A consumer brand that sells model aircraft to hobby pilots wants a small electric glider flown through a live video camera: an FPV glider RC airplane. Its buyers fly alone from meadows and parks. They throw it by hand, land it on its belly in grass and carry it home in a car. Many fly where aircraft of 250 g or more must be registered. A contract maker will build it.

The pilot must see ahead without any part of the aircraft in the picture. The aircraft needs built-in stabilisation and satellite position. Owners change packs often, and replace motors themselves.

These bought units are fixed:
- Standard pack: 7.4 V, 0.9 Ah, 58 × 30 × 15 mm, 52 g, XT30 plug.
- Long-flight pack: 70 × 38 × 20 mm, 97 g.
- Camera: 19 × 19 × 15 mm body, 12 mm lens barrel, lobed aerial standing above it.
- Satellite receiver: 18 × 18 × 6 mm, with a clear view of the sky.
- Motor base: four M2 screws on a 12 mm circle.

| Need | Target or limit |
|---|---|
| Yearly volume | 10,000 |
| Flying mass, standard pack | under 250 g |
| Span | 1,000 mm at most |
| Length | 800 mm at most |
| Hand launch, either pack | flies away at 7 m/s |
| Climb, standard pack | at least 3 m/s |
| Strength | full pull-out at 20 m/s without damage |
| Balance | stable with either pack |
| Pack change, wing removal | by hand |
| Tail removal | one small key at most |
| Use | outdoors, 0 to 40 °C, sun and damp grass, no rain |

**Design reasoning**

The 250 g limit governs everything. The pack, camera and satellite receiver already take about 65 g. I measure x aft from the nose and z up from the belly.

**Enough wing for a gentle throw**

At 7 m/s the air pressure is 30 Pa. I want the stall well below that, so I draw a wing of 12.1 dm² on 877 mm span. With a lift coefficient of 1.1 it stalls at √(2 × 2.35 / (1.225 × 0.121 × 1.1)) = 5.4 m/s. With the long-flight pack, at 284 g, it stalls at 5.8 m/s.

The same wing sets the load. At 20 m/s the pressure is 245 Pa, and full lift is 245 × 0.121 × 1.1 = 33 N, about 14 times the weight.

A plastic skin is out: both wing surfaces at 1 mm would weigh about 250 g. Expanded polypropylene at 30 g/l gives about 49 g for all the foam, and it springs back after a bad landing. At 10,000 a year, steam-chest bead moulds suit it. They ask for draft, bays that open toward the parting, and trailing edges 2.5 mm thick so that beads fill them.

**Keeping the propeller out of the picture**

A nose propeller would sweep a disc across the lens, so the motor pushes from a pylon behind the wing. Two tail booms would let it sit low, but each tube weighs about 7 g. One boom under the disc is lighter, and it fixes the motor's height. The 127 mm propeller is centred at z 93, and its tip passes about 6 mm above the boom. A 152 mm propeller would hit it.

High thrust pushes the nose down. I tilt the shaft 12°, which lowers the thrust line from z 89 to about z 60 at the balance point.

The motor is a 2,600 rpm/V outrunner giving 3.7 mN m per ampere: 22 mN m lasting at 6 A and 37 at 10 A. At 22 mN m I expect about 11,000 rpm, so 25 W at the shaft and perhaps 11 W in the air. Level flight takes about 2.5 W, and a 3 m/s climb adds 2.35 × 3 = 7 W. The motor screws to a moulded cap, and two side screws release the cap from an anchor glued in the foam, so the owner can change the motor.

**Tail and balance**

A tailless aircraft would save the boom, but it tolerates little shift in balance, and my two packs differ by 45 g. A tailplane of 1.94 dm² about 446 mm behind the balance point gives a tail volume near 0.5. The wing's flat underside sits 1° nose-up against the tailplane.

The boom is an 8 × 7 mm carbon tube. For 1 N at the tail, 359 mm behind the rear former, and a stiffness of 100 GPa, it turns the tailplane by 359² / (2 × 100,000 × 83) = 0.0078 rad, or 0.4°. A 6 × 5 mm tube would turn 1.1°, more than the whole rigging angle. At 5 N its stress is 5 × 359 / 20.8 = 86 MPa.

The elevator servo stays in the pod. Its 7.8 g at the tail would move the balance aft by 7.8 × 440 / 239 = 14 mm, a tenth of the mean chord. A 0.9 mm steel wire runs down the boom in a guided nylon sleeve.

**Carrying the wing load past the foam**

Each panel has a 4 mm square carbon tube as its spar. Where it leaves the centre joint the pull-out moment is 2.4 N m, so 2,420 / 8.7 = 280 MPa, without counting the relief from the wing's own weight. Pultruded carbon takes over 800 MPa.

If the spar roots sat in foam sockets, the end reaction of about 54 N on some 80 mm² would press 0.7 MPa, several times what this foam bears. So a glass-filled nylon girder takes both spars in a channel, 47 mm deep on each side. At its middle the moment is 3.2 N m and the section modulus about 54 mm³, giving 59 MPa; damp glass-filled nylon breaks at about 100. Four screws hold the panels to it.

A rear tongue and one M3 nylon thumb screw hold the wing to the pod. Even with all 33 N on the screw it sees 33 / 5 = 6.6 MPa, and damp nylon yields at about 40. The screw pulls on a 3 mm plywood bridge. Two plywood side frames join that bridge to the tray and the two boom formers, so the boom's loads and the wing screw's meet in wood. The wing's seat and its rear tongue bear on foam. Flat plywood parts are laser-cut, which needs no tooling. Small fittings are injection-moulded nylon, glass-filled where stiffness matters. The belly cover is ASA, for sun and scuffing.

**Control surfaces**

Ailerons and elevator bend on foam webs 0.8 mm thick and 2 mm long, so there are no hinges to fit. Beads don't fill so thin a web, so the mould must press it from thicker foam, which the maker has to prove on a trial mould. At 20 m/s and 20° I estimate 19 mN m of air load on an aileron and 11 mN m to bend its web. Through a 9 mm arm and a 12.5 mm horn the servo must give (19 + 11) × 9 / 12.5 = 22 mN m, against 30 lasting and 70 at stall. The elevator needs about 8 mN m from a servo good for 60. The webs and foam give a little, so an aileron turns less than its horn.

**Wiring and air**

The pack straps to the tray under a hatch held by a tongue and a magnet. The speed controller is taped to the left wall. Air enters at the lens and through the hatch, passes it and leaves through the belly cover; a scoop on each side adds more just behind it. The controller's 5 V regulator gives 2 A, and three stalled servos with the electronics take 1.92 A. That leaves only 0.08 A, so the stall currents must be measured before release. The phase wires climb inside the pylon. The stabiliser board sits on a foam pad behind the pack. The satellite receiver sits in the wing centre under a foam lid. The wing's three leads end in keyed plugs in the rear bay, with slack so the wing can lift before they are pulled.

**Building and taking apart**

The right pod half lies open. Radio, plywood frame, elevator servo, power unit and camera go in sideways, then the left half is glued on. The belly cover and collar follow. The tail is built on its boom, which slides through the socket into a keyed lock. The panels slide onto the girder on the bench, and the wing hooks in at the rear and takes its screw. The propeller goes on last.

To remove the tail, the owner loosens the pushrod clamp with a 1.5 mm key through the pod's side and unscrews the collar by hand.

**Check against the brief**

- Volume: not costed. The foam and plastic parts are drawn for moulding, which suits 10,000 a year; moulding and assembly times are still to be worked out.
- Mass: to be tested. The design mass is 239 g, but I estimate that the pieces add up to 244 g, and to 249 g with the trim weight below. Foam 10% too dense would add 5 g and, with the trim weight fitted, break the limit, so the maker weighs the foam parts and matches heavy ones with light ones, to at most 49.5 g an aircraft. That keeps the estimate within 249.5 g. The long-flight pack adds 45 g and takes it outside the class.
- Span and length: met, 877 mm and 688 mm.
- Clear picture: met; only the nose's flared rim stands ahead of the glass, by 0.5 mm and far to its side.
- Fixed units: met for all but the long-flight pack, which is to be tested. Both packs fit the 39 mm wide bay, the long one with 0.5 mm a side. Fully aft it also comes within 0.5 mm of the speed controller, so the room for the leads there is to be tested. The motor cap has the 12 mm circle. Only the foam lid lies above the satellite receiver.
- Launch: to be tested. I expect 5° to 11° of up elevator, of 20°. The propeller is behind the throwing hand and can cut it, so the stabiliser board, which passes on the throttle, holds the motor off each time it is armed. The maker must load this setting into every board; it isn't in the model yet, which only has the motor arm at low throttle and stop when the radio's signal is lost. The board waits for a forward push above 1.5 g that adds up to 5 m/s; a throw to 7 m/s over 1 m gives 7² / 2 = 24.5 m/s², or 2.5 g, for 0.29 s. From the end of the push it waits 0.3 s more, in which the glider flies 2.1 m, three times its length. If it feels braking above 0.5 g in that time, the hand hasn't let go, and it waits for a new throw. Drag alone brakes the glider by about 2.5 / 7 / 2.35 = 0.15 g, and a hand that braked at less than 0.5 g would have to follow through for 5 × 0.3 − 4.9 × 0.3² / 2 = 1.3 m after the push, more than an arm can. After that the motor stays free until it is disarmed, so the pilot must disarm it after each landing, before picking the glider up. The glider sinks about 2.5 / 2.35 × 0.3 = 0.3 m meanwhile, so the hold-off and its delay are to be tested with both packs.
- Climb: to be tested; I estimate (11 − 2.5) / 2.35 = 3.6 m/s on lasting torque.
- Pull-out: spar, girder and wing screw hold by calculation; the whole wing is to be tested.
- Balance: to be tested. With the standard pack fully forward I estimate 35.6% of the mean chord, against a neutral point of at least 43%. A 5 g weight in the pocket under the camera brings it to 33%; so far only its pocket is drawn. The long-flight pack slides aft and gives 27%, or about 25% with the weight left in.
- Pack and wing by hand: met. Tail with one key: met.
- Weather: to be tested. The electronics are not sealed, and the belly cover's air outlet faces the grass, so the bare stabiliser board needs a protective coating.

One more weak spot: a jammed elevator lets the servo push with 12 N, and I estimate the wire buckles at 13 N. Normal flight needs under 1 N. Still, 1 N of margin is too little for an estimate: the sleeve must reach further forward, to shorten the 79 mm of free wire behind the clamp.

design.py (build123d, millimetres) builds the pieces and their assembly, and ends with product, the parts list, where each made piece names the folder of its shop programs. Part 1 of 3:

FILE: design.py
import math
from functools import cache

from build123d import *


# x runs aft from the nose, y to the right wing, z up from the belly.
RIGHT, LEFT = 1, -1
EPP_DENSITY = 30e-6  # g/mm3: the foam is expanded polypropylene, moulded at 30 g/l
CARBON_DENSITY = 1.55e-3
FOAM_DRAFT, DRAFT, LEAST_DRAFT, SHUT_OFF = 1.5, 0.75, 0.55, 3
ROOT_RADIUS = 0.4  # of ribs and bosses
PLY = 1.5
MAGNET_D, MAGNET_THICK = 5, 2
PILOT, CLEARANCE_HOLE = 1.75, 2.6  # for 2.2 mm thread-forming screws

# Wing. A panel lies with its flat underside on z = 0.
WING_Z, WING_PITCH, DIHEDRAL = 46.5, -2, 5
WING_ROWS = [  # span, leading edge, trailing edge
    (-5, 120.5, 286), (35, 120.5, 286), (75, 121, 286), (150, 125.5, 285), (220, 133.5, 283.5), (290, 146, 280.5),
    (350, 163, 277), (395, 182, 273), (420, 197, 268.5), (434, 211, 265), (440, 224, 261)]
WING_THICK = 0.086  # of the chord
WING_NOSE = 0.2  # height of the leading edge, of the thickness
WING_CROWN = [(0.02, 0.47), (0.07, 0.72), (0.16, 0.91), (0.3, 1), (0.5, 0.9), (0.75, 0.54)]  # of the chord, of the thickness
WING_FLAT = 0.12  # the flat underside starts here, of the chord
TRAILING_EDGE = 2.5  # thick enough to fill
AILERON_X, AILERON_Z, AILERON_FROM, AILERON_TO = 245, 4.2, 84, 381
HINGE_WEB, HINGE_BEVEL, HINGE_GAP = (0.8, 2), 20, 1.5  # a web's thickness and length
THROW = 20
SPAR, SPAR_BORE, SPAR_X, SPAR_FROM, SPAR_LENGTH, SPAR_SWEEP = 4, 3, 167, 2, 325, 3
ROD = 1
CAP_ROD_LENGTH, CAP_ROD_Z = 310, (13.7, 9.6)
AILERON_ROD_X, AILERON_ROD_FROM, AILERON_ROD_LENGTH, AILERON_ROD_Z = 263, 92, 200, (4.9, 4)
LEAD_X, LEAD_Y, LEAD_WIDTH, LEAD_DEPTH = 189, 134, 1.6, 3.6
LID_X, LID_LENGTH, LID_WIDTH, LID_Z, LID_LEDGE = 206, 52, 36, 7, 4
NAIL_NOTCH = (5, 12)  # behind the lid: length and width
DRIVER_GROOVE = (24, 4.4)  # to the servo arm's screw: length and width
NOTCH_X, NOTCH_HALF = 263.5, 10.5

# Girder and wing fixing
GIRDER_FLAT, GIRDER_WALL, GIRDER_DRAFT, BEAM_WIDTH, BEAM_END = 11, 1.3, 1, 10, 6
CHANNEL_PLAY, CHANNEL_HALF, CHANNEL_HEIGHT, CHANNEL_TO = 0.05, 3.5, 9, 49.5  # the front beam is a socket for the spars' roots
BEAMS = [(SPAR_X + SPAR / 2 + CHANNEL_PLAY + BEAM_WIDTH / 2, 56), (237, 40)]  # x at the root, span of the screw; both are swept as the spar is
GIRDER_Z = GIRDER_FLAT * math.tan(math.radians(DIHEDRAL))
TONGUE_WIDTH, TONGUE_END = 9, 274
POST_X, POST_D, POST_FOOT, POST_TOP = 155, 7, -4, 14.1
RETAINER_WIDTH, RETAINER_THICK, RETAINER_BOSS, RETAINER_TOP, RETAINER_OFFSET = 12, 1.3, 5, 6.8, 1
RETAINER_REACH = (BEAMS[0][0] + RETAINER_OFFSET - SPAR_X + SPAR / 2 + RETAINER_THICK, 3.5)  # ahead of and behind its screw
BRIDGE_X, BRIDGE_LENGTH, BRIDGE_THICK, BRIDGE_TENON, NUT_PLATE_WIDTH = 157, 14, 3, 7, 24
GPS_X, GPS_SIZE, GPS_LEAD_X, LID_MAGNETS = 201, (18, 18, 6), 213, (187, 220)

# Pod
POD_ROWS = [  # x, half width, belly, back, lower and upper corner radius
    (0, 17.5, 8, 43.5, 8, 8), (12, 21.5, 5, 47.5, 9, 9), (28, 24.5, 2.5, 51, 10, 10), (60, 27.5, 0.5, 54.5, 10, 11),
    (105, 29, 0, 57.5, 10, 12), (120, 29, 0, 58, 10, 10), (140, 29, 0, 60, 10, 4), (185, 28.5, 0.5, 61, 10, 3),
    (220, 26.5, 3, 62, 10, 3), (255, 23.5, 7, 62, 10, 3), (278, 20.5, 9, 61, 9.5, 4), (287, 16.5, 9.5, 56, 9, 6),
    (297, 12, 10.5, 40, 8, 7), (307.5, 8.7, 11.3, 28.7, 7.5, 7)]
POD_LEAN, NOSE_RADIUS = 2, 5
PYLON_ROWS = [  # x and z of the leading edge, x and z of the trailing edge, thickness
    (266, 30, 302, 30, 17), (265, 42, 298, 42, 18), (264.5, 54, 298.5, 53, 19), (267, 65, 302, 61, 18.5), (274, 74, 306, 67.5, 18),
    (279.5, 84, 309, 72, 19), (288, 91.5, 312, 75, 20.5), (300, 95.5, 315.5, 77.5, 21), (317.5, 98.5, 321.5, 79.5, 19.4)]
MOTOR_AT, THRUST_ANGLE = (317, 0, 89), 12
HATCH_LINE = [(17.5, 66), (17.5, 44), (27, 34), (105, 37), (121, 62), (121, 66)]
HATCH_CORNERS, HATCH_GAP = (0, 8, 10, 3, 0, 0), 0.15
HATCH_BLISTERS = [  # x, half width, crest
    [(36, 15, 58), (46, 16, 59), (58, 14, 58), (70, 10, 54)],
    [(66, 10, 54), (78, 17, 60.5), (90, 19, 62.5), (102, 17, 61.5), (114, 10, 56)]]
BLISTER_DEPTH = 8
SCOOP_X, SCOOP_Z, SCOOP_LENGTH, SCOOP_HEIGHT, SCOOP_DEPTH = 148, 32, 20, 12, 4
BELLY_FROM, BELLY_LENGTH, BELLY_Z, BELLY_SLOPE = 175, 88, 5.5, 4
BELLY_HALF, BELLY_WALL = (27.6, 25.8, 20.5), 1  # half widths at the front, middle and rear
BELLY_ROWS = [(0, 0), (-2, 1), (-4, 3.3), (-5.3, 7)]  # depth, inset of the sides
CAMERA_X, CAMERA_Z, CAMERA_LENGTH, CAMERA_SIDE, LENS_D = 9, 25.5, 15, 19, 12
NOSE_RECESS, VENT_HALF = (2.5, 17, 21), 4  # depth, width, height
CAMERA_GRIP = 0.3  # the foam is squeezed so much on each side
AERIAL_X, AERIAL_Z, AERIAL_LOBE, AERIAL_NOTCH = 16.5, 58, 12.5, 5

# Inside the pod
BAY_HALF, REAR_BAY_HALF, TRAY_Z, TRAY_FROM, TRAY_TO = 19.5, 16, 11, 25.5, 174
TRAY_WINDOWS = (40, 95, 115)
SHOULDER_FROM, SHOULDER_TO, SHOULDER_Z, REAR_BAY_FROM, REAR_BAY_TO = 111, 124, 43, 182, 258
STRIP_THICK, STRIP_HEIGHT, STRIP_FROM, STRIP_LENGTH = 1, 3, 34, 140
DECK_Z = TRAY_Z + PLY
STRIP_TOP = DECK_Z + STRIP_HEIGHT
FRAME_FROM, FRAME_TO, FRAME_TOE = BRIDGE_X - BRIDGE_LENGTH / 2, 292, 3.7  # the side frames close in toward the boom by this angle
FRAME_TOP, FRAME_RISE, FRAME_POST_TOP, FRAME_TENON = 25.5, 2.5, 52.2, (156, 12)  # the tenon's x and length
FRAME_WINDOW, FRAME_WINDOWS, FRAME_WINDOW_STEP = (17, 6), 4, 21
STRAP_X, STRAP_WIDTH, STRAP_THICK, STRAP_ROOM = 68, 16, 1, 1.5
BATTERY_X, BATTERY_SIZE = 55, (58, 30, 15)
LARGEST_PACK_X = 79  # two 18650 cells, 70 x 38 x 20, balance here
TRIM_POCKET = (6, 13)
BOARD_X, BOARD_SIZE, BOARD_CORNER = 144, (40, 28, 1.6), 2  # the headers are at its front
BOARD_PINS, BOARD_PIN, BOARD_PIN_HOLE = [(-17.7, y) for y in (-10.5, 10.5)], (1.5, 6), 2
GPS_SOCKET, SOCKET_HEIGHT = (-3, -9), 4.3  # JST SH, on the board
HEADER_X, HEADER_STEP, PIN_PITCH, HEADER_BAR, PLUG_HEIGHT = 14.5, 3.8, 2.54, 2.5, 14  # servo plugs: three pins at 2.54 mm
PLUG_SECTION, SHROUD, SHROUD_DEPTH, SHROUD_BACK, CONTACT_GRIP = (7.9, 2.6), 0.7, 8, 8, 0.035
WIRE_PITCH, WIRE_PLUG = 1.25, (3.2, 4.5)  # 1.25 mm wire-to-wire connectors: thickness and length of the plug
BALANCE_PITCH, BALANCE_PLUG = 2.5, (7.7, 9.8, 4.1)  # JST XH, three ways
ROOT_PLUGS_AT, ROOT_PLUGS_STEP, CAMERA_PLUG_AT, BALANCE_PLUG_AT = (212, 0, 41), 6, (52, -11, 32), (99, -12, DECK_Z)
RECEIVER_SIZE = (19, 13, 3.5)
CONTROLLER_X, CONTROLLER_Z, CONTROLLER_SIZE = 129.5, 30.5, (30, 19, 7)
TAPE, TAPE_SUNK, BOARD_PAD, PAD_CORNER = (16, 12, 1), 0.5, (20, 22, 3), 1.5
XT30_AT = (60, 0, 34.3)
BULLET_X, BULLET_Z, BULLET_D, BULLET_LENGTH, BULLET_STEP, BULLET_SUNK = 218, 33, 3, 8, 3.5, 0.3
HATCH_MAGNET_X, LEDGE_Z = 105, 48
HATCH_TONGUE_FROM, HATCH_TONGUE_TO, HATCH_TONGUE_HALF, HATCH_TONGUE_Z, TONGUE_DROP = 13, 37, 12, 39.6, 1.4
HATCH_PIVOT_Z, HATCH_SWING = 49, 14  # it swings up about its top front edge
WIRE_WAY, WIRE_WAY_SECTION, WIRE_WAY_MOUTH = [(254, 40), (279, 50), (293, 71), (316, 79)], (4.4, 6.8), (310, 75)
KEYS = [(22, 8.5), (100, 5.5), (280, 36), (277, 64)]
KEY_D, KEY_LENGTH = 4.5, 4
MOUNT_D, MOUNT_WALL, MOUNT_THICK, MOUNT_LENGTH, MOTOR_PCD = 20, 1.6, 2, 8, 12  # motor base: four M2 on a 12 mm circle
ANCHOR_DISC, ANCHOR_FIN, MOUNT_SCREW_Z, MOUNT_SCREW_SUNK = 1.4, (13, 1.2, 14), -4.5, 0.25

# Boom and tail
BOOM_Z, BOOM_D, BOOM_BORE, BOOM_FROM, BOOM_TO = 20, 8, 7, 266, 636
SOCKET_X, SOCKET_D, FLANGE_D, FLANGE_THICK, BOOM_KEY = 287, 11, 14, 1.2, (2, 5)
FORMER_BELOW, FORMER_ABOVE, FORMER_TENON, LOCK_LUG = 7.3, 10, 5, 2
COLLAR_X, COLLAR_D, COLLAR_LENGTH = 308.5, 15, 11
COLLAR_THREAD, COLLAR_PITCH, THREAD_RUN_OUT = 6.8, 0.75, 1.2
COLLET_CONE, JAW_LENGTH, JAW_BITE = (2, 4.75), 8, 0.04  # the cone's length and its radius at the tip
SOCKET_RIB, SOCKET_PLAY = 1.5, 0.04
GUIDE_FROM, GUIDE_STEP, GUIDES, GUIDE_LENGTH, SLEEVE_D, SLEEVE_BORE = BOOM_FROM + 1, 60, 7, 2, 1.6, 1
FAIRING_ROWS = [  # x, half width, bottom, top, lower and upper corner radius, flare of the sides
    (519, 7.3, 12.4, 27.2, 7, 3.2, 0.4), (535, 7.9, 11.5, 27.6, 7.5, 3.2, 0.4), (578, 8.2, 10.5, 28, 7.8, 3.2, 0.6), (598, 7, 10.3, 32.4, 7.8, 3.5, 6),
    (625, 7.6, 10.8, 32.6, 7.8, 3.5, 3), (644, 8.4, 11.5, 33, 7.8, 3.5, 0.6)]
FAIRING_STATIONS = 20
TAIL_Z, TAIL_THICK = 34.8, 6
DECALAGE = 1  # the wing's flat underside stands so much nose-up against the tailplane, and its chord 1.5: it glides hands-off at about 8 m/s
TAIL_ROWS = [  # span, leading edge, trailing edge, thickness
    (0, 599, 688, TAIL_THICK), (35, 601, 688, 5.9), (65, 607, 687, 5.5), (90, 616, 685, 5), (110, 626, 682, 4.4),
    (123, 636, 678, 4), (131, 646, 674, 3.6), (134, 656, 670, 3.3)]
ELEVATOR_X, ELEVATOR_HALF = 669, 98
TAIL_ROD_D, TAIL_ROD_X, TAIL_ROD_Z, TAIL_ROD_LENGTH = 1.5, 651.5, -1.8, 204
ELEVATOR_ROD_X, ELEVATOR_ROD_Z, ELEVATOR_ROD_LENGTH = 676.5, 0.8, 140
TAIL_SCREW_X, TAIL_SCREW_Y, SPACER_D = 647, 6.5, 4
FIN_ROWS = [  # z, leading edge, trailing edge, thickness
    (26, 534, 662.5, 7), (50, 546, 669, 6.8), (75, 559, 675.5, 6.3), (104, 576.5, 681.5, 5.5), (125, 593, 685, 4.8),
    (137, 606, 686, 4.2), (143.5, 620, 686, 3.7), (146.5, 642, 684, 3.3)]
FIN_FOOT, FIN_CHEEK, FIN_WAIST = (10, 19, 1.2), (8, 1, 7), 4.2
SADDLE_FROM, SADDLE_D, SADDLE_WIDTH, SADDLE_THICK, SADDLE_TAIL = 622, 10.2, 19, 1.2, 3  # the plate ends so far behind the screws
SADDLE_SLEEVE, SADDLE_WEB, SADDLE_WEB_Y, SADDLE_BOSS, SADDLE_RIB = 15.2, 1.2, 3.9, (4.6, 6.2), 0.8

# Servos and linkages
SMALL_SERVO = (20, 8.3, 17, 27.5)  # 4.3 g class: length, width, height, over the ears
LARGE_SERVO = (23, 11.5, 21, 32)  # 8 g class
SERVO_COLLAR, EAR_DOWN, EAR_THICK = 3, 4, 1.2
SPLINE_D, SPLINE_HEIGHT, SPLINE_TEETH = 4, 3, 20
ARM_THICK, ARM_TOP = 1.5, 4.2
WIRE_D, WIRE_BEND, Z_BEND, Z_TAIL = 0.9, 2, 6, 6  # the wire is the blank for the rolled thread
ROD_THREAD, ROD_PITCH, ROD_THREAD_LENGTH = 1, 0.25, 12  # M1, rolled: a turn of the clevis moves an aileron by 1.1 degrees
AILERON_SERVO_X, AILERON_SERVO_Y, AILERON_ARM, AILERON_HORN = 206, 151, 9, 12.5
ELEVATOR_SERVO_X, ELEVATOR_WIRE_Z, ELEVATOR_ARM, ELEVATOR_HORN = 188, BOOM_Z, 11.5, 16
HORN_THICK, HORN_FROM, HORN_TO, HORN_FLANGE, ELEVATOR_FLANGE, ELEVATOR_SEAT = 1.5, 5, 14, (12, 6, 0.9), (12, 14, 0.9), 1.5
CLEVIS_LENGTH, CLEVIS_GRIP, CLEVIS_TRIM, CLEVIS_FORK, CLEVIS_JAW, CLEVIS_PIN = 22, 8, 3, 9, 1, 1  # the rod may go in or out by the trim
STOPPER_D, STOPPER_FACE, STOPPER_HOLE, WIRE_OVERHANG = 5, 2.6, 1.6, 10
MOTOR_D, STATOR_D, STATOR_HEIGHT, STATOR_Z, PROP_SEAT = 18, 14, 6, 4.5, 14
PROP_D, PROP_PITCH, PROP_HUB = 127, 127, 6
BLADE_ROWS = [(4, 6, 2.2), (10, 8.5, 1.9), (19, 12, 1.5), (30, 14, 1.3), (42, 13, 1.1), (53, 10.5, 0.9), (60, 7.5, 0.8), (PROP_D / 2 - 0.1, 4, 0.6)]  # radius, chord, thickness

THREAD_FROM = COLLAR_X - SOCKET_X  # along the socket
THREAD_TO = THREAD_FROM + COLLAR_THREAD - THREAD_RUN_OUT
SOCKET_LENGTH = THREAD_FROM + COLLAR_THREAD + THREAD_RUN_OUT + COLLET_CONE[0]
COLLAR_CORE = SOCKET_D - COLLAR_PITCH
ARM_MID = ARM_TOP - ARM_THICK / 2
AILERON_SERVO_Z = SMALL_SERVO[1] / 2
AILERON_HORN_Y = AILERON_SERVO_Y + ARM_MID + Z_BEND / 2
ELEVATOR_SERVO_Y = ARM_TOP - ARM_THICK - STOPPER_FACE - 0.1
ELEVATOR_SERVO_Z = ELEVATOR_WIRE_Z + ELEVATOR_ARM
AILERON_LINK = Vector(AILERON_X - AILERON_SERVO_X, 0, AILERON_Z - AILERON_HORN - AILERON_SERVO_Z + AILERON_ARM)
TAIL_SCREWS = [(TAIL_SCREW_X, side * TAIL_SCREW_Y) for side in (RIGHT, LEFT)]
HEADERS = [(HEADER_X, HEADER_STEP * k) for k in range(-2, 3)]  # right aileron, elevator, receiver, throttle, left aileron
SLEEVE_LENGTH = (GUIDES - 1) * GUIDE_STEP + GUIDE_LENGTH

WING = Location((0, 0, WING_Z), (0, WING_PITCH, 0))
TAIL = Location((TAIL_SCREW_X, 0, TAIL_Z), (0, WING_PITCH - DECALAGE, 0)) * Pos(-TAIL_SCREW_X, 0, 0)
ELEVATOR_LINK = (TAIL * Pos(ELEVATOR_X, 0, -ELEVATOR_HORN)).position - Vector(ELEVATOR_SERVO_X, 0, ELEVATOR_WIRE_Z)
THRUST = Location(MOTOR_AT, (0, 90 - THRUST_ANGLE, 0))  # z along the motor's shaft
BELLY = Location((BELLY_FROM, 0, BELLY_Z), (0, -BELLY_SLOPE, 0))
SIDE_VIEW = Plane.XZ  # sketches in x and z; its normal points to the left
UP = (Align.CENTER, Align.CENTER, Align.MIN)
DOWN = (Align.CENTER, Align.CENTER, Align.MAX)


def tan(degrees):
    return math.tan(math.radians(degrees))


# ---------------------------------------------------------------- places

def bank(side):
    """A wing panel's place in the wing's frame."""
    return Rot(side * DIHEDRAL, 0, 0)


def swept(x, side=RIGHT):
    """A line across a panel, parallel to the spar, that starts near x on the root."""
    return Location((SPAR_X, 0, 0), (0, 0, -side * SPAR_SWEEP)) * Pos(x - SPAR_X, 0, 0)


def retainer_place(beam, side=RIGHT):
    """On a beam's screw; the front retainer reaches over the spar."""
    x, span = beam
    return swept(x, side) * Pos(RETAINER_OFFSET, side * span, 0)


def frame_place(side):
    """A side frame's middle plane: x runs aft along it and y up."""
    return Location((FRAME_FROM, side * frame_y(FRAME_FROM), 0), (0, 0, -side * FRAME_TOE)) * Rot(90, 0, 0)


def frame_y(x):
    """The middle of the right side frame."""
    return BAY_HALF - PLY / 2 - (x - FRAME_FROM) * tan(FRAME_TOE)


def along_frame(x):
    return (x - FRAME_FROM) / math.cos(math.radians(FRAME_TOE))


def rod_place(start, end):
    """Lays a rod that stands on z = 0 from one point toward another; its y points down."""
    way = Vector(end) - Vector(start)
    return Plane(start, x_dir=way.cross(Vector(0, 0, 1)), z_dir=way).location


def cap_rod_place(side):
    return swept(SPAR_X, side) * rod_place(*((0, side * (SPAR_FROM + SPAR_LENGTH - back), z) for back, z in zip((CAP_ROD_LENGTH, 0), CAP_ROD_Z)))


def aileron_rod_place(side):
    return rod_place(*((AILERON_ROD_X, side * (AILERON_ROD_FROM + run), z) for run, z in zip((0, AILERON_ROD_LENGTH), AILERON_ROD_Z)))


def on_boom(x):
    """On the boom's axis, z aft and x down."""
    return Location((x, 0, BOOM_Z), (0, 90, 0))


def link_place(start, link):
    """x from a servo arm's hole toward its horn."""
    return Location(start, (0, -math.degrees(math.atan2(link.Z, link.X)), 0))


def panel(side):
    return WING * bank(side)


def aileron_servo(side, long_end=(1, 0, 0)):
    """z along the output, which points to the wing's tip."""
    return panel(side) * Plane((AILERON_SERVO_X, side * AILERON_SERVO_Y, AILERON_SERVO_Z), x_dir=long_end, z_dir=(0, side, 0)).location


def aileron_link(side):
    """On the Z-bend, in the servo arm's hole."""
    hole = (AILERON_SERVO_X, side * (AILERON_SERVO_Y + ARM_MID), AILERON_SERVO_Z - AILERON_ARM)
    return panel(side) * link_place(hole, AILERON_LINK) * Rot(90 - side * 90, 0, 0)


def aileron_clevis(side):
    return aileron_link(side) * Pos(AILERON_LINK.length, Z_BEND / 2, 0)


def elevator_servo(long_end=(-1, 0, 0)):
    """z along the output, which points to the left."""
    return Plane((ELEVATOR_SERVO_X, ELEVATOR_SERVO_Y, ELEVATOR_SERVO_Z), x_dir=long_end, z_dir=(0, -1, 0)).location


def point(place, *xyz):
    """A point of a place, in the product's frame."""
    return [round(v, 3) for v in (place * Pos(*xyz)).position]


def heading(place, *xyz):
    """A direction of a place, in the product's frame."""
    return [round(v, 5) for v in (place * Pos(Vector(*xyz).normalized())).position - place.position]


# ---------------------------------------------------------------- sections and common features

def even(rows, count, bends=0):
    """Rows at even steps, on curves through the given ones that never overshoot. The next `bends` columns count in a step's length."""
    steps = [math.hypot(*(v - u for u, v in zip(a[:bends + 1], b))) for a, b in zip(rows, rows[1:])]
    rates = [[(v - u) / h for u, v in zip(a, b)] for a, b, h in zip(rows, rows[1:], steps)]
    slopes = [rates[0], *([2 * p * q / (p + q) if p * q > 0 else 0 for p, q in zip(a, b)] for a, b in zip(rates, rates[1:])), rates[-1]]
    out = []
    for i in range(count):
        s, k = i * sum(steps) / (count - 1), 0
        while k < len(steps) - 1 and s > steps[k]:
            s, k = s - steps[k], k + 1
        t, h = s / steps[k], steps[k]
        out.append([(1 + 2 * t) * (1 - t) ** 2 * a + t * (1 - t) ** 2 * h * p + t * t * (3 - 2 * t) * b + t * t * (t - 1) * h * q
                    for a, b, p, q in zip(rows[k], rows[k + 1], slopes[k], slopes[k + 1])])
    return out


def rounded(corners, radii):
    """A polygon with a radius at each corner."""
    face = Face(Wire.make_polygon(corners))
    for corner, radius in zip(corners, radii):
        if radius:
            face = face.fillet_2d(radius, [face.vertices().sort_by_distance(corner)[0]])
    return face


def wing_section(y, lead, trail):
    """The flat-bottomed aerofoil at one station."""
    chord = trail - lead
    thick = WING_THICK * chord
    nose, heel, tail = (lead, y, WING_NOSE * thick), (lead + WING_FLAT * chord, y, 0), (trail, y, TRAILING_EDGE)
    crown = [(lead + u * chord, y, h * thick + u * u * (TRAILING_EDGE - 0.11 * thick)) for u, h in WING_CROWN]
    upper = Edge.make_spline([nose, *crown, tail], parameters=[0, *(math.sqrt(u) for u, _ in WING_CROWN), 1])
    return Face(Wire([upper, Edge.make_line(tail, (trail, y, 0)), Edge.make_line((trail, y, 0), heel), Edge.make_bezier(heel, (lead, y, 0), nose)]))


def tail_section(y, lead, trail, thick):
    """A flat plate with a round nose and a tapered tail, about z = 0."""
    chord, half, edge = trail - lead, thick / 2, TRAILING_EDGE / 2
    front, back, prow = lead + 0.22 * chord, lead + 0.68 * chord, lead - 0.03 * chord
    return Face(Wire([
        Edge.make_line((trail, y, edge), (trail, y, -edge)),
        Edge.make_bezier((trail, y, -edge), (back + 0.1 * chord, y, -half), (back, y, -half)),
        Edge.make_line((back, y, -half), (front, y, -half)),
        Edge.make_bezier(*((x, y, -half) for x in (front, lead + 0.02 * chord, prow)), *((x, y, half) for x in (prow, lead + 0.02 * chord, front))),
        Edge.make_line((front, y, half), (back, y, half)),
        Edge.make_bezier((back, y, half), (back + 0.1 * chord, y, half), (trail, y, edge))]))


def pod_section(x, half, belly, back, low, high):
    """The right half of the pod's section, carried 2 past the seam."""
    rise, wide = tan(FOAM_DRAFT), half + low * tan(POD_LEAN)
    corners = [(x, -2, belly - 2 * rise), (x, wide, belly + half * rise), (x, wide - (back - belly) * tan(POD_LEAN), back - half * rise), (x, -2, back + 2 * rise)]
    return rounded(corners, (0, low, high, 0))


def pylon_section(lead_x, lead_z, trail_x, trail_z, thick):
    """Half an ellipse from the leading to the trailing edge, carried a little past the seam."""
    lead, trail = Vector(lead_x, 0, lead_z), Vector(trail_x, 0, trail_z)
    turns = [math.radians(a) for a in range(-15, 196, 15)]
    side = [(lead + trail) / 2 + (lead - trail) / 2 * math.cos(a) + Vector(0, thick / 2 * math.sin(a), 0) for a in turns]
    return Face(Wire([Edge.make_spline(side, parameters=turns), Edge.make_line(side[-1], side[0])]))


def fairing_section(x, half, bottom, top, low, high, flare):
    """The tail fairing's section: round below, and widening upward to a shoulder under the tailplane."""
    return rounded([(x, -half, bottom), (x, half, bottom), (x, half + flare, top), (x, -half - flare, top)], (low, low, high, high))


def belly_section(z, inset, wall=0):
    """The belly cover's outline at one depth."""
    front, rear = wall + abs(z) * 0.05, BELLY_LENGTH - wall - inset * 0.8
    side = [(x, half - inset - wall, z) for x, half in zip((front, BELLY_LENGTH / 2, rear), BELLY_HALF)]
    return rounded([(x, -y, z) for x, y, z in side] + side[::-1], (2 - wall, 200, 15 - inset - wall, 15 - inset - wall, 200, 2 - wall))


def blade_section(radius, chord, thick):
    """A cambered section, set at the propeller's pitch."""
    angle = min(math.degrees(math.atan(PROP_PITCH / (2 * math.pi * radius))), 30 + radius)
    lead, trail = (radius, chord / 2, 0), (radius, -chord / 2, 0)
    back = Edge.make_bezier(lead, (radius, chord / 2, -thick), (radius, 0, -1.6 * thick), trail)
    return Rot(-angle, 0, 0) * Face(Wire([back, Edge.make_line(trail, lead)]))


def block(x_from, x_to, y_from, y_to, z_from, z_to, mode=Mode.ADD):
    """A box between two corners, in the part that is being built."""
    with Locations((x_from, y_from, z_from)):
        Box(x_to - x_from, y_to - y_from, z_to - z_from, align=Align.MIN, mode=mode)


def bar(diameter, z_from, z_to, mode=Mode.ADD):
    """A cylinder on the z axis, in the part that is being built."""
    with Locations((0, 0, z_from)):
        Cylinder(diameter / 2, z_to - z_from, align=UP, mode=mode)


def turned(*profile, mode=Mode.ADD):
    """Revolves points of radius and height about z, in the part that is being built."""
    with BuildSketch(Plane.XZ) as outline:
        Polygon(*profile, align=None)
    revolve(outline.sketch, axis=Axis.Z, mode=mode)


def ring(part, radius, z):
    """The round edges of one radius at one height."""
    return [edge for edge in part.edges().filter_by(GeomType.CIRCLE) if abs(edge.radius - radius) < 0.02 and abs(edge.arc_center.Z - z) < 0.02]


def hinge_relief(x, z, web, way, y_from, y_to):
    """The V-groove above (1) or below (-1) a foam hinge's web."""
    floor, near, far = z + way * web[0] / 2, web[1] / 2, web[1] / 2 + 8 * tan(HINGE_BEVEL)
    with BuildPart() as relief:
        with BuildSketch(SIDE_VIEW.offset(-y_from)):
            points = [(x - near, floor), (x + near, floor), (x + far, floor + way * 8), (x - far, floor + way * 8)]
            Polygon(*points[::way], align=None)
        extrude(amount=y_to - y_from, dir=(0, 1, 0))
    return relief.part


def mirrored(part):
    """The left-hand twin of a right-hand piece."""
    with BuildPart() as twin:
        add(part)
        mirror(about=Plane.XZ, mode=Mode.REPLACE)
    return twin.part


# ---------------------------------------------------------------- wing

@cache
def wing_pockets():
    """All that is sunk into a panel's underside."""
    length, width, height, ears = SMALL_SERVO
    servo_x, servo_y = AILERON_SERVO_X - width / 2 + length / 2, AILERON_SERVO_Y - SERVO_COLLAR
    with BuildPart() as pockets:
        # The spar's root stands free in the pocket for the girder's channel, so that the panel slides on along it
        with Locations(swept(SPAR_X)):
            block(-SPAR / 2, SPAR / 2, -6, SPAR_FROM + SPAR_LENGTH + 0.5, -2, SPAR)
            block(-CHANNEL_HALF - 0.3, CHANNEL_HALF + 0.3, -6, CHANNEL_TO + 0.4, -2, CHANNEL_HEIGHT + 0.3)
        # The girder's beams, webs, deck and tongues, and the retainers above them
        for beam in BEAMS:
            x, span = beam
            edge, (ahead, behind) = BEAM_WIDTH / 2 + 0.3, RETAINER_REACH
            with Locations(swept(x)):
                block(-edge, edge, -6, span + BEAM_END + 0.3, -2, GIRDER_WALL + 0.05)
                block(-edge, GIRDER_WALL + 0.8 - edge, -6, span, -2, SPAR + 0.2)
            with Locations(retainer_place(beam)):
                block(-ahead - 0.1, behind + 0.7, -RETAINER_WIDTH / 2 - 0.3, RETAINER_WIDTH / 2 + 0.3, -2, SPAR + RETAINER_THICK)
                bar(RETAINER_BOSS + 0.4, 0, RETAINER_TOP + 0.2)
        block(POST_X - TONGUE_WIDTH / 2 - 1, SPAR_X, -6, TONGUE_WIDTH / 2 + 1, -2, 7.5)
        block(BEAMS[0][0] - BEAM_WIDTH / 2, BEAMS[1][0] + BEAM_WIDTH / 2 + 0.3, -6, GIRDER_FLAT + 0.8, -2, GIRDER_Z + GIRDER_WALL + 0.2)
        block(BEAMS[1][0], NOTCH_X + 4, -6, TONGUE_WIDTH / 2 + 0.8, -2, GIRDER_Z + GIRDER_WALL + 0.1)
        # Servo, ears and arm
        block(servo_x - length / 2, servo_x + length / 2, servo_y - height, servo_y, -2, width)
        block(servo_x - ears / 2 - 0.2, servo_x + ears / 2 + 0.2, servo_y - EAR_DOWN - EAR_THICK - 0.2, servo_y - EAR_DOWN + 0.2, -2, width)
        block(AILERON_SERVO_X - 5.5, AILERON_SERVO_X + 9, servo_y, AILERON_SERVO_Y + ARM_TOP + 2, -2, width + 0.2)
        with BuildSketch(Plane.YZ.offset(AILERON_SERVO_X)):
            head = AILERON_SERVO_Y + ARM_TOP
            Polygon((head, -2), (head + DRIVER_GROOVE[0], -2), (head + 5, width - 1), (head, width - 1), align=None)
        extrude(amount=DRIVER_GROOVE[1] / 2, both=True)
        # Slit for the servo's lead, with room for its bend
        block(LEAD_X, servo_x, LEAD_Y - LEAD_WIDTH / 2, LEAD_Y + LEAD_WIDTH / 2, -2, LEAD_DEPTH)
        block(LEAD_X - LEAD_WIDTH / 2, LEAD_X + LEAD_WIDTH / 2, 5, LEAD_Y, -2, LEAD_DEPTH)
        with Locations((LEAD_X + 1, LEAD_Y - 1, 0)):
            bar(4.6, -2, LEAD_DEPTH)
        add(hinge_relief(AILERON_X, AILERON_Z, HINGE_WEB, -1, AILERON_FROM, AILERON_TO))
    return pockets.part


@cache
def wing_openings():
    """All that is sunk into a panel from above, or cut right through."""
    with BuildPart() as openings:
        add(hinge_relief(AILERON_X, AILERON_Z, HINGE_WEB, 1, AILERON_FROM, AILERON_TO))
        for y in (AILERON_FROM, AILERON_TO):
            with BuildSketch(Plane.YZ.offset(AILERON_X - 2.5)):
                with Locations((y, 4)):
                    Trapezoid(HINGE_GAP + 0.8, 12, 90 - SHUT_OFF, rotation=180)
            extrude(amount=50)
        block(AILERON_X + HORN_FROM, AILERON_X + HORN_TO, AILERON_HORN_Y - HORN_THICK / 2, AILERON_HORN_Y + HORN_THICK / 2, -2, 20)
        for place, length in ((cap_rod_place(RIGHT), CAP_ROD_LENGTH), (aileron_rod_place(RIGHT), AILERON_ROD_LENGTH)):
            with Locations(place):
                block(-ROD / 2, ROD / 2, -5, ROD / 2, -0.5, length + 0.5)
        # Half of the satellite receiver's bay with its ledge, and notches for the girder's post and the pylon
        upright = Plane(bank(LEFT))
        with BuildSketch(upright.offset(LID_Z)):
            with Locations((LID_X, 0)):
                RectangleRounded(LID_LENGTH + 0.3, LID_WIDTH + 0.3, 3)
        extrude(amount=15, taper=-FOAM_DRAFT)
        with BuildSketch(upright.offset(-3)):
            with Locations((LID_X, 0)):
                RectangleRounded(LID_LENGTH - 2 * LID_LEDGE + 1, LID_WIDTH - 2 * LID_LEDGE - 0.5, 2)
        extrude(amount=LID_Z + 4, taper=-SHUT_OFF)
        with BuildSketch(upright.offset(-3)):
            with Locations((POST_X, 0)):
                Circle(POST_D / 2 + 0.2)
            with Locations((LID_X + LID_LENGTH / 2, 0)):  # a nail gets under the lid's rear edge
                RectangleRounded(2 * NAIL_NOTCH[0], NAIL_NOTCH[1], 3)
            with Locations((NOTCH_X + 25, 0)):
                RectangleRounded(50, 2 * NOTCH_HALF, NOTCH_HALF - 2)
        extrude(amount=25)
    return openings.part


@cache
def make_right_wing():
    with BuildPart() as wing:
        loft([wing_section(*row) for row in even(WING_ROWS, 30, bends=2)])
        split(bisect_by=Plane.XZ.rotated((-DIHEDRAL, 0, 0)), keep=Keep.BOTTOM)  # the root is mitred for the dihedral
        add([wing_pockets(), wing_openings()], mode=Mode.SUBTRACT)
    return wing.part


def make_left_wing():
    return mirrored(make_right_wing())


def make_wing_lid():
    with BuildPart() as crown:
        extrude(bank(RIGHT) * wing_section(*WING_ROWS[0]), amount=35, dir=(0, 1, tan(DIHEDRAL)))
        split(bisect_by=Plane.XZ, keep=Keep.BOTTOM)
        mirror(about=Plane.XZ)
    with BuildPart() as lid:
        with BuildSketch(Plane.XY.offset(LID_Z)):
            with Locations((LID_X, 0)):
                RectangleRounded(LID_LENGTH, LID_WIDTH, 3)
        extrude(amount=12, taper=FOAM_DRAFT)
        add(crown.part, mode=Mode.INTERSECT)
        with BuildSketch(Plane.XY.offset(LID_Z)):  # room for the patch aerial
            with Locations((GPS_X, 0)):
                RectangleRounded(GPS_SIZE[0] + 2, GPS_SIZE[1] + 2, 1)
        extrude(amount=2.7, taper=FOAM_DRAFT, mode=Mode.SUBTRACT)
        with Locations(*((x, 0, LID_Z) for x in LID_MAGNETS)):
            bar(MAGNET_D + 0.06, -1, MAGNET_THICK, Mode.SUBTRACT)
    return lid.part


def along_beam(x, section, y_from, y_to):
    """A section of the right side's beam at x, drawn out along it."""
    with BuildPart() as run:
        with BuildSketch(SIDE_VIEW.offset(-y_from)):
            add(section)
        extrude(amount=y_to - y_from, dir=(0, 1, 0))
    return bank(RIGHT) * swept(x) * run.part


def plain_beam(x, span, y_from):
    """A flat strip with a web on its front edge, on which the retainer's plate bears."""
    edge, top, lean = BEAM_WIDTH / 2, SPAR - 0.05, SPAR * tan(GIRDER_DRAFT)
    web = GIRDER_WALL + 0.1 - edge
    corners = [(-edge, 0), (edge, 0), (edge, GIRDER_WALL), (web, GIRDER_WALL), (web - lean, top), (lean - edge, top)]
    return along_beam(x, rounded(corners, (0, 0, 0, ROOT_RADIUS, 0, 0)), y_from, span + BEAM_END)


def girder_middle():
    """Where the channel has a floor and no roof. Its side leans, for the mould's halves shut on it."""
    with BuildPart() as middle:
        with BuildSketch(Plane.YZ):
            lean = 20 * tan(SHUT_OFF + 1)
            Polygon((-10, -20), (GIRDER_FLAT - lean, -20), (GIRDER_FLAT + lean, 20), (-10, 20), align=None)
        extrude(amount=NOTCH_X)
    return middle.part


def channel_groove(narrow, wide):
    """A drafted groove in the channel: as wide as the spar's seat at one height, and open toward the other."""
    half, lean = SPAR / 2 + CHANNEL_PLAY, abs(wide - narrow) * tan(GIRDER_DRAFT)
    corners = [(-half, narrow), (half, narrow), (half + lean, wide), (-half - lean, wide)]
    return along_beam(SPAR_X, Face(Wire.make_polygon(corners if wide > narrow else corners[::-1])), -3, CHANNEL_TO)


def spar_seats():
    """The spar's root lies on the floor in the middle, and under the roof from there on."""
    return channel_groove(0, CHANNEL_HEIGHT + 1) & girder_middle(), channel_groove(SPAR + CHANNEL_PLAY, -3) - girder_middle()


def spar_channel():
    """The front beam's right side, before its grooves: two walls that fall as the bending moment does, and a flange behind them."""
    half, flange, roof = CHANNEL_HALF, BEAMS[0][0] - SPAR_X + BEAM_WIDTH / 2, SPAR + CHANNEL_PLAY + GIRDER_WALL
    top = half - CHANNEL_HEIGHT * tan(GIRDER_DRAFT)
    corners = [(-half, 0), (flange, 0), (flange, GIRDER_WALL), (half, GIRDER_WALL), (top, CHANNEL_HEIGHT), (-top, CHANNEL_HEIGHT)]
    floor = [(-half, -GIRDER_WALL), (half, -GIRDER_WALL), (half, 0), (-half, 0)]
    with BuildPart() as channel:
        add(along_beam(SPAR_X, rounded(corners, (0, 0, 0, ROOT_RADIUS, 0, 0)), -2, CHANNEL_TO))
        add(along_beam(SPAR_X, Face(Wire.make_polygon(floor)), -2, CHANNEL_TO) & girder_middle())
        with BuildSketch(Plane(bank(RIGHT) * swept(SPAR_X) * Plane.YZ.location)):
            Polygon((GIRDER_FLAT + 3, CHANNEL_HEIGHT), (CHANNEL_TO + 1, roof + 0.3), (CHANNEL_TO + 1, CHANNEL_HEIGHT + 1), (GIRDER_FLAT + 3, CHANNEL_HEIGHT + 1), align=None)
        extrude(amount=2 * half, both=True, mode=Mode.SUBTRACT)
        add(channel_groove(roof, CHANNEL_HEIGHT + 1) - girder_middle(), mode=Mode.SUBTRACT)
    return channel.part


def make_girder():
    """The H-shaped girder: a channel that takes both spars, a rear beam, the deck between them, a post for the wing screw and a tongue at the rear"""
    top, front, rear = GIRDER_Z + GIRDER_WALL, SPAR_X + SPAR / 2 + 1, BEAMS[1][0] + BEAM_WIDTH / 2
    with BuildPart() as girder:
        add(plain_beam(*BEAMS[1], -2))
        block(0, 300, -10, 80, -10, GIRDER_Z, Mode.SUBTRACT)
        add([spar_channel(), plain_beam(*BEAMS[0], CHANNEL_TO)])
        with BuildSketch(Plane.XY.offset(GIRDER_Z)):
            with Locations(((front + rear) / 2, 0)):
                Rectangle(rear - front, 2 * GIRDER_FLAT - 4)
            with Locations(((POST_X + TONGUE_END) / 2 - TONGUE_WIDTH / 4, 0)):
                RectangleRounded(TONGUE_END - POST_X + TONGUE_WIDTH / 2, TONGUE_WIDTH, 3)
            for x, length in ((GPS_X - 1, 11), (GPS_LEAD_X, 5)):
                with Locations((x, 0)):
                    RectangleRounded(length, 11, 2, mode=Mode.SUBTRACT)
        extrude(amount=GIRDER_WALL)
        add(spar_seats(), mode=Mode.SUBTRACT)
        for beam in BEAMS:
            with Locations((bank(RIGHT) * retainer_place(beam)).position):
                bar(CLEARANCE_HOLE + 0.1, -3, 3, Mode.SUBTRACT)
        split(bisect_by=Plane.XZ, keep=Keep.BOTTOM)
        mirror(about=Plane.XZ)
        # A rib from the post, and a partition between the spars that ties the channel's walls
        for start, end, foot in ((POST_X, SPAR_X - SPAR / 2 - 0.5, top), (SPAR_X - SPAR / 2 - 0.7, SPAR_X + SPAR / 2 + 0.7, -0.5)):
            with BuildSketch(Plane.XY.offset(foot)):
                with Locations(((start + end) / 2, 0)):
                    Rectangle(end - start, 1.2)
            extrude(amount=LID_Z - foot, taper=DRAFT)
        with Locations((POST_X, 0, GIRDER_Z)):
            Cone(POST_D / 2, POST_D / 2 - 0.2, POST_TOP - GIRDER_Z, align=UP)
            Cone(POST_D / 2 - 0.1, POST_D / 2, GIRDER_Z - POST_FOOT, align=DOWN)
        with Locations((POST_X, 0, POST_FOOT)):
            Cone(1.7, 1.9, POST_TOP - POST_FOOT, align=UP, mode=Mode.SUBTRACT)
        with Locations(*((x, 0, 0) for x in LID_MAGNETS)):
            with Locations((0, 0, top)):
                Cone(3.6, 3.5, LID_Z - top, align=UP)
            bar(MAGNET_D + 0.06, LID_Z - MAGNET_THICK, LID_Z + 1, Mode.SUBTRACT)
            bar(MAGNET_D - 0.4, 0, LID_Z - MAGNET_THICK - 1, Mode.SUBTRACT)
        fillet(ring(girder, 3.6, top), ROOT_RADIUS)
    return girder.part


def make_retainer():
    """Glued into a panel, at the front with its plate on the spar and its cheek before it; a screw draws the girder's beam up to its boss"""
    ahead, behind = RETAINER_REACH
    with BuildPart() as retainer:
        block(-ahead, behind, -RETAINER_WIDTH / 2, RETAINER_WIDTH / 2, SPAR, SPAR + RETAINER_THICK)
        fillet(retainer.edges().filter_by(Axis.Z).group_by(Axis.X)[-1], 2)
        with BuildSketch(Plane.XY.offset(SPAR)):
            with Locations((RETAINER_THICK / 2 - ahead, 0)):
                Rectangle(RETAINER_THICK, RETAINER_WIDTH)
        extrude(amount=0.3 - SPAR, taper=DRAFT)
        bar(RETAINER_BOSS, GIRDER_WALL, RETAINER_TOP)
        bar(PILOT, 0, RETAINER_TOP, Mode.SUBTRACT)
    return retainer.part


def make_spar():
    with BuildPart() as spar:
        with BuildSketch():
            Rectangle(SPAR, SPAR)
            Circle(SPAR_BORE / 2, mode=Mode.SUBTRACT)
        extrude(amount=SPAR_LENGTH)
    return spar.part


def carbon_rod(diameter, length):
    with BuildPart() as rod:
        bar(diameter, 0, length)
    return rod.part


def make_cap_rod():
    return carbon_rod(ROD, CAP_ROD_LENGTH)


def make_aileron_rod():
    return carbon_rod(ROD, AILERON_ROD_LENGTH)


# ---------------------------------------------------------------- pod

@cache
def pod_body():
    """The right side of the pod's skin, hatch included."""
    with BuildPart() as body:
        loft([pod_section(*row) for row in even(POD_ROWS, 44, bends=3)])
        nose = body.faces().sort_by(Axis.X)[0]
        fillet([edge for edge in nose.edges() if edge.center().Y > -1], NOSE_RADIUS)
    return body.part


def hatch_cut(gap):
    """All that lies above the hatch's seat."""
    with BuildPart() as cut:
        with BuildSketch(SIDE_VIEW):
            add(rounded(HATCH_LINE, HATCH_CORNERS))
            if gap:
                offset(amount=-gap, kind=Kind.INTERSECTION)
        extrude(amount=40, both=True)
    return cut.part


@cache
def saddle_cut():
    """The wing's seat: its underside, with the dihedral."""
    _, lead, trail = WING_ROWS[0]
    chord = trail - lead
    nose, heel = (lead - 0.2, WING_NOSE * WING_THICK * chord), (lead + WING_FLAT * chord, 0)
    with BuildPart() as seat:
        with BuildSketch(Plane(WING * bank(RIGHT) * SIDE_VIEW.offset(5).location)):
            with BuildLine():
                Bezier(nose, (nose[0], 0), heel)
                Polyline(heel, (320, 0), (320, 20), (nose[0], 20), nose)
            make_face()
        extrude(amount=-45)
    return seat.part


def room(points, depth):
    """A drafted bay that opens toward the seam, in the part that is being built."""
    with BuildSketch(SIDE_VIEW) as outline:
        Polygon(*points, align=None)
        fillet(outline.vertices(), 3)
    extrude(outline.sketch, amount=-depth, taper=1)


def beside_frame(outline, keep):
    """The right side frame's outline, drawn out across the pod; keep tells which side of its outer face stays."""
    with BuildPart() as prism:
        with BuildSketch(SIDE_VIEW):
            add(outline)
        extrude(amount=-BAY_HALF - 1)
        split(bisect_by=Plane(frame_place(RIGHT)).offset(-PLY / 2), keep=keep)
    return prism.part

@cache
def pod_rooms():
    """The bays, seats and channels that both halves have, drawn for the right; all open toward the seam"""
    sky = 66
    with BuildPart() as rooms:
        room([(TRAY_FROM - 0.5, TRAY_Z + 0.2), (200, TRAY_Z + 0.2), (200, sky), (SHOULDER_TO, sky), (SHOULDER_TO, SHOULDER_Z),
              (SHOULDER_FROM, SHOULDER_Z), (SHOULDER_FROM, sky), (TRAY_FROM - 0.5, sky)], BAY_HALF)
        room([(REAR_BAY_FROM, -4), (REAR_BAY_TO, -4), (REAR_BAY_TO, sky - 1), (REAR_BAY_FROM, sky - 1)], REAR_BAY_HALF)
        # The walls stand in to back the side frames, and are hollow between them behind the rear bay
        add(beside_frame(Face(Wire.make_polygon(frame_corners())), Keep.BOTTOM), mode=Mode.SUBTRACT)
        add(beside_frame(Face(Wire.make_polygon(frame_corners(0.1))), Keep.TOP))
        # The camera comes out through the battery bay; air enters above and below its lens and passes along it
        side, slit = CAMERA_SIDE / 2, NOSE_RECESS[2] / 2 - 0.5
        block(CAMERA_X, CAMERA_X + CAMERA_LENGTH, 0, side - CAMERA_GRIP, CAMERA_Z - side, CAMERA_Z + side)
        block(CAMERA_X + CAMERA_LENGTH, TRAY_FROM + 1, 0, side + 0.3, CAMERA_Z - side, HATCH_TONGUE_Z)
        block(0, CAMERA_X, 0, VENT_HALF, CAMERA_Z - slit, CAMERA_Z + slit)
        block(CAMERA_X - 3, TRAY_FROM + 1, 0, VENT_HALF, CAMERA_Z - side - 2, HATCH_TONGUE_Z)
        block(TRIM_POCKET[0], TRAY_FROM + 1, 0, TRIM_POCKET[1] / 2, TRAY_Z, CAMERA_Z - side)
        # Lens, aerial and the hatch's tongue, whose tip drops as the hatch swings
        with Locations(Location((0, 0, CAMERA_Z), (0, 90, -90))):
            bar(LENS_D + 0.4, -1, CAMERA_X)
        with BuildSketch(Plane.YZ.offset(NOSE_RECESS[0])):
            with Locations((0, CAMERA_Z)):
                RectangleRounded(*NOSE_RECESS[1:], 3)
        extrude(amount=-NOSE_RECESS[0] - 1, taper=-30)
        block(AERIAL_X - 1.3, TRAY_FROM + 1, 0, 1.3, CAMERA_Z, AERIAL_Z)
        block(HATCH_TONGUE_FROM - 1, TRAY_FROM + 1, 0, HATCH_TONGUE_HALF + 0.5, HATCH_TONGUE_Z - TONGUE_DROP, HATCH_TONGUE_Z + PLY + 0.1)
        # Tray, carbon strip, the girder's tongue, and seats for the taped units' pads
        block(TRAY_FROM - 0.3, TRAY_TO + 0.3, 0, BAY_HALF, TRAY_Z, DECK_Z + 2)
        block(STRIP_FROM - 0.5, STRIP_FROM + STRIP_LENGTH + 0.5, 0, BAY_HALF + STRIP_THICK, DECK_Z, STRIP_TOP)
        with Locations(WING):
            block(REAR_BAY_TO - 2, TONGUE_END + 1, 0, TONGUE_WIDTH / 2 + 0.3, -1.5, GIRDER_Z + GIRDER_WALL)
        with Locations((CONTROLLER_X, 0, CONTROLLER_Z)):
            block(-TAPE[0] / 2 - 0.2, TAPE[0] / 2 + 0.2, 0, BAY_HALF + TAPE_SUNK, -TAPE[1] / 2 - 0.2, TAPE[1] / 2 + 0.2)
        # The strap's way under the tray, with a ramp up to each slot, and its room beside the widest pack
        with BuildSketch(Plane.YZ.offset(STRAP_X)):
            Polygon((0, TRAY_Z - 3), (BAY_HALF - 8, TRAY_Z - 3), (BAY_HALF - 2, TRAY_Z - 1), (BAY_HALF - 2, STRIP_TOP), (BAY_HALF + STRAP_ROOM, STRIP_TOP),
                    (BAY_HALF + STRAP_ROOM, LEDGE_Z), (0, LEDGE_Z), align=None)
        extrude(amount=STRAP_WIDTH / 2 + 1.5, both=True)
        # Boom lock, socket and formers
        with Locations(Location((0, 0, BOOM_Z), (0, 90, -90))):
            bar(SOCKET_D + 0.1, REAR_BAY_TO - 2, COLLAR_X + 1)
            bar(FLANGE_D + 0.4, BOOM_FROM - FLANGE_THICK - 0.1, BOOM_FROM + PLY + 1.2)
            bar(FLANGE_D + 0.2, SOCKET_X + PLY, SOCKET_X + PLY + FLANGE_THICK + 0.5)
        for x in (BOOM_FROM, SOCKET_X):
            block(x, x + PLY, 0, frame_y(x) - PLY / 2, BOOM_Z - FORMER_BELOW, BOOM_Z + FORMER_ABOVE)
        # Motor wires, which are laid in before the halves are joined, with room to draw their plugs through later, and the motor anchor's fins
        with BuildSketch(SIDE_VIEW):
            with BuildLine():
                FilletPolyline(*WIRE_WAY, radius=10)
            trace(line_width=WIRE_WAY_SECTION[0])
            with Locations(WIRE_WAY_MOUTH):
                Circle(3.5)
        extrude(amount=-WIRE_WAY_SECTION[1] / 2, taper=SHUT_OFF)
        with Locations(THRUST):
            wide, thick, long = ANCHOR_FIN
            block(-wide / 2, wide / 2, -1, thick / 2, -MOUNT_LENGTH - long - 0.3, 2 - MOUNT_LENGTH)
            block(-thick / 2, thick / 2, -1, wide / 2, -MOUNT_LENGTH - long - 0.3, 2 - MOUNT_LENGTH)
        split(bisect_by=Plane.XZ, keep=Keep.BOTTOM)
    return rooms.part


@cache
def pod_blank():
    """What the two halves share, drawn for the right."""
    with BuildPart() as outside:
        add(hatch_cut(0))
        with Locations(BELLY):
            block(-0.5, BELLY_LENGTH + 0.2, -5, 40, -15, 0)
        # Air scoop: a ramp that ends in a slot through the wall
        skin = max(row[1] for row in POD_ROWS)
        for x, half, deep in ((SCOOP_X - SCOOP_LENGTH, SCOOP_HEIGHT / 6, 0), (SCOOP_X, SCOOP_HEIGHT / 2, SCOOP_DEPTH)):
            with BuildSketch(Plane.YZ.offset(x)):
                with Locations((skin, SCOOP_Z)):
                    Polygon((-deep, -half), (2, -half - 0.3), (2, half + 0.3), (-deep, half), align=None)
        loft()
        block(SCOOP_X - 3.5, SCOOP_X + 0.5, 10, 40, SCOOP_Z - SCOOP_HEIGHT / 2 - 0.5, SCOOP_Z + SCOOP_HEIGHT / 2 + 0.5)
    with BuildPart() as pylon:
        loft([pylon_section(*row) for row in even(PYLON_ROWS, 20, bends=3)])
        split(bisect_by=Plane(THRUST).offset(-MOUNT_LENGTH), keep=Keep.BOTTOM)
    with BuildPart() as blank:
        add(pod_body())
        add([saddle_cut(), outside.part], mode=Mode.SUBTRACT)
        add(pylon.part)
        split(bisect_by=Plane.XZ, keep=Keep.BOTTOM)
        add(pod_rooms(), mode=Mode.SUBTRACT)
        add(magnet_ledge())
    return blank.part


def magnet_ledge():
    """Carries the hatch's magnet on the seam"""
    with BuildPart() as ledge:
        block(HATCH_MAGNET_X - 6, SHOULDER_FROM + 5, 0, 7, SHOULDER_Z - 0.5, LEDGE_Z)
        with Locations(Location((HATCH_MAGNET_X, 0, LEDGE_Z), (0, 0, -90))):
            bar(MAGNET_D + 0.06, -MAGNET_THICK, 1, Mode.SUBTRACT)
    return ledge.part


def servo_boss():
    """Holds the elevator servo on the right wall"""
    length, width, _, ears = LARGE_SERVO
    x, face = ELEVATOR_SERVO_X + width / 2 - length / 2, ELEVATOR_SERVO_Y + SERVO_COLLAR + EAR_DOWN + EAR_THICK
    with BuildPart() as boss:
        with BuildSketch(SIDE_VIEW.offset(-face)):
            with Locations((x, ELEVATOR_SERVO_Z)):
                RectangleRounded(ears + 2, width + 6.4, 3)
        extrude(amount=face - BAY_HALF - 1)
        split(bisect_by=Plane.XY.offset(ELEVATOR_SERVO_Z - width / 2), keep=Keep.TOP)  # the side frame passes below
    return boss.part


def right_half_sockets():
    """The servo's pocket with a slit for its lead, and the sockets for the left half's keys"""
    length, width, height, _ = LARGE_SERVO
    front, floor = ELEVATOR_SERVO_X + width / 2 - length, ELEVATOR_SERVO_Y + SERVO_COLLAR + height
    with BuildPart() as sockets:
        block(front, front + length, 0, floor, ELEVATOR_SERVO_Z - width / 2, ELEVATOR_SERVO_Z + width / 2)
        block(front - 8, front, 0, floor - 1, ELEVATOR_SERVO_Z - 1.8, ELEVATOR_SERVO_Z + 1.8)
        with BuildSketch(SIDE_VIEW):
            with Locations(*KEYS):
                Circle(KEY_D / 2 + 0.1)
        extrude(amount=-KEY_LENGTH - 0.5, taper=5)
    return sockets.part


@cache
def make_right_pod_half():
    with BuildPart() as half:
        add([pod_blank(), servo_boss()])
        add(right_half_sockets(), mode=Mode.SUBTRACT)
        with Locations(Location((ELEVATOR_SERVO_X, 0, ELEVATOR_WIRE_Z), (-90, 0, 0))):
            bar(4, 10, 35, Mode.SUBTRACT)  # a key reaches the pushrod's clamp screw through this hole, on the boom's axis
    return half.part


@cache
def make_left_pod_half():
    with BuildPart() as half:
        add(mirrored(pod_blank()))
        with BuildSketch(SIDE_VIEW):  # keys that locate the halves
            with Locations(*KEYS):
                Circle(KEY_D / 2)
        extrude(amount=-KEY_LENGTH, taper=5)
    return half.part


def hatch_hollow():
    """The hatch's underside: a seat for the tongue, an air duct and the magnet's pocket"""
    with BuildPart() as hollow:
        block(15, HATCH_TONGUE_TO + 0.3, -HATCH_TONGUE_HALF - 0.2, HATCH_TONGUE_HALF + 0.2, 30, HATCH_TONGUE_Z + PLY)
        with BuildSketch(Plane.XY.offset(30)):
            with Locations((67, 0)):
                RectangleRounded(52, 37, 5)
        extrude(amount=16, taper=8)
        block(88, 125, -7.4, 7.4, 30, LEDGE_Z)
        with Locations((HATCH_MAGNET_X, 0, LEDGE_Z)):
            bar(MAGNET_D + 0.06, -1, MAGNET_THICK)
        with Locations((AERIAL_X, 0, HATCH_TONGUE_Z)):  # clears the aerial's stem
            Cone(AERIAL_NOTCH / 2 + 1, AERIAL_NOTCH / 2, HATCH_PIVOT_Z + 2 - HATCH_TONGUE_Z, align=UP)
        # The inlet slopes down from the front blister's mouth into the duct
        with BuildSketch(SIDE_VIEW):
            Polygon((33, 30), (50, 30), (50, 47), (37, 54.8), (34.6, 54.8), align=None)
        extrude(amount=5, both=True)
    return hollow.part


@cache
def make_hatch():
    with BuildPart() as hatch:
        add(pod_body())
        for rows in HATCH_BLISTERS:
            for x, half, crest in rows:
                with BuildSketch(Plane.YZ.offset(x)):
                    with Locations((0, crest - BLISTER_DEPTH)):
                        Ellipse(half, BLISTER_DEPTH, rotation=180)
            loft()
        add(hatch_cut(HATCH_GAP), mode=Mode.INTERSECT)
        split(bisect_by=Plane.XZ, keep=Keep.BOTTOM)
        mirror(about=Plane.XZ)
        add(hatch_hollow(), mode=Mode.SUBTRACT)
    return hatch.part


def belly_room(wall=BELLY_WALL):
    """The inside of the belly cover."""
    rows = [(1, -0.4), *((z * (1 - wall / -BELLY_ROWS[-1][0]), inset * 0.93) for z, inset in BELLY_ROWS)]
    with BuildPart() as inside:
        loft([belly_section(z, inset, wall + 0.1) for z, inset in rows])
    return inside.part


def make_belly_cover():
    floor = BELLY_ROWS[-1][0] + BELLY_WALL
    with BuildPart() as cover:
        loft([belly_section(*row) for row in BELLY_ROWS])
        add(belly_room(), mode=Mode.SUBTRACT)
        with BuildSketch(Plane.XY.offset(floor)):  # ribs that locate it in the opening
            with Locations((30, 0)):
                with GridLocations(0, 2 * REAR_BAY_HALF - 1.6, 1, 2):
                    Rectangle(36, 1.2)
        extrude(amount=2 - floor, taper=DRAFT)
        inside = min(cover.faces().filter_by(Plane.XY), key=lambda face: abs(face.center().Z - floor))
        fillet([edge for wire in inside.inner_wires() for edge in wire.edges()], ROOT_RADIUS)
        with BuildSketch(Plane.XY.offset(floor + 1)):  # cooling air leaves here
            with Locations((BELLY_LENGTH - 15, 0)):
                RectangleRounded(12, 16, 3)
        extrude(amount=-4, mode=Mode.SUBTRACT)
    return cover.part


# ---------------------------------------------------------------- plywood

def tray_outline():
    length, (tenon_x, tenon) = TRAY_TO - TRAY_FROM, FRAME_TENON
    with BuildSketch() as tray:
        with Locations((TRAY_FROM + length / 2, 0)):
            RectangleRounded(length, 2 * BAY_HALF - 0.2, 2)
        with Locations((STRAP_X, 0)):  # the strap's slots, and a window between them through which a new strap is led
            with GridLocations(0, BATTERY_SIZE[1] + STRAP_THICK, 1, 2):
                SlotOverall(STRAP_WIDTH + 3, 2.4, mode=Mode.SUBTRACT)
            RectangleRounded(STRAP_WIDTH + 2, 14, 2, mode=Mode.SUBTRACT)
        with Locations(*((x, 0) for x in TRAY_WINDOWS)):
            RectangleRounded(15, 18, 4, mode=Mode.SUBTRACT)
        with Locations(*((BOARD_X - x, y) for x, y in BOARD_PINS)):
            Circle(BOARD_PIN[0] / 2 + 0.02, mode=Mode.SUBTRACT)
        for side in (RIGHT, LEFT):  # notches for the side frames' tenons
            with Locations(Location((tenon_x + tenon / 2, side * (frame_y(tenon_x + tenon / 2) + 2 - PLY / 2)), -side * FRAME_TOE)):
                Rectangle(tenon + 0.3, 4.1, mode=Mode.SUBTRACT)
    return tray.sketch
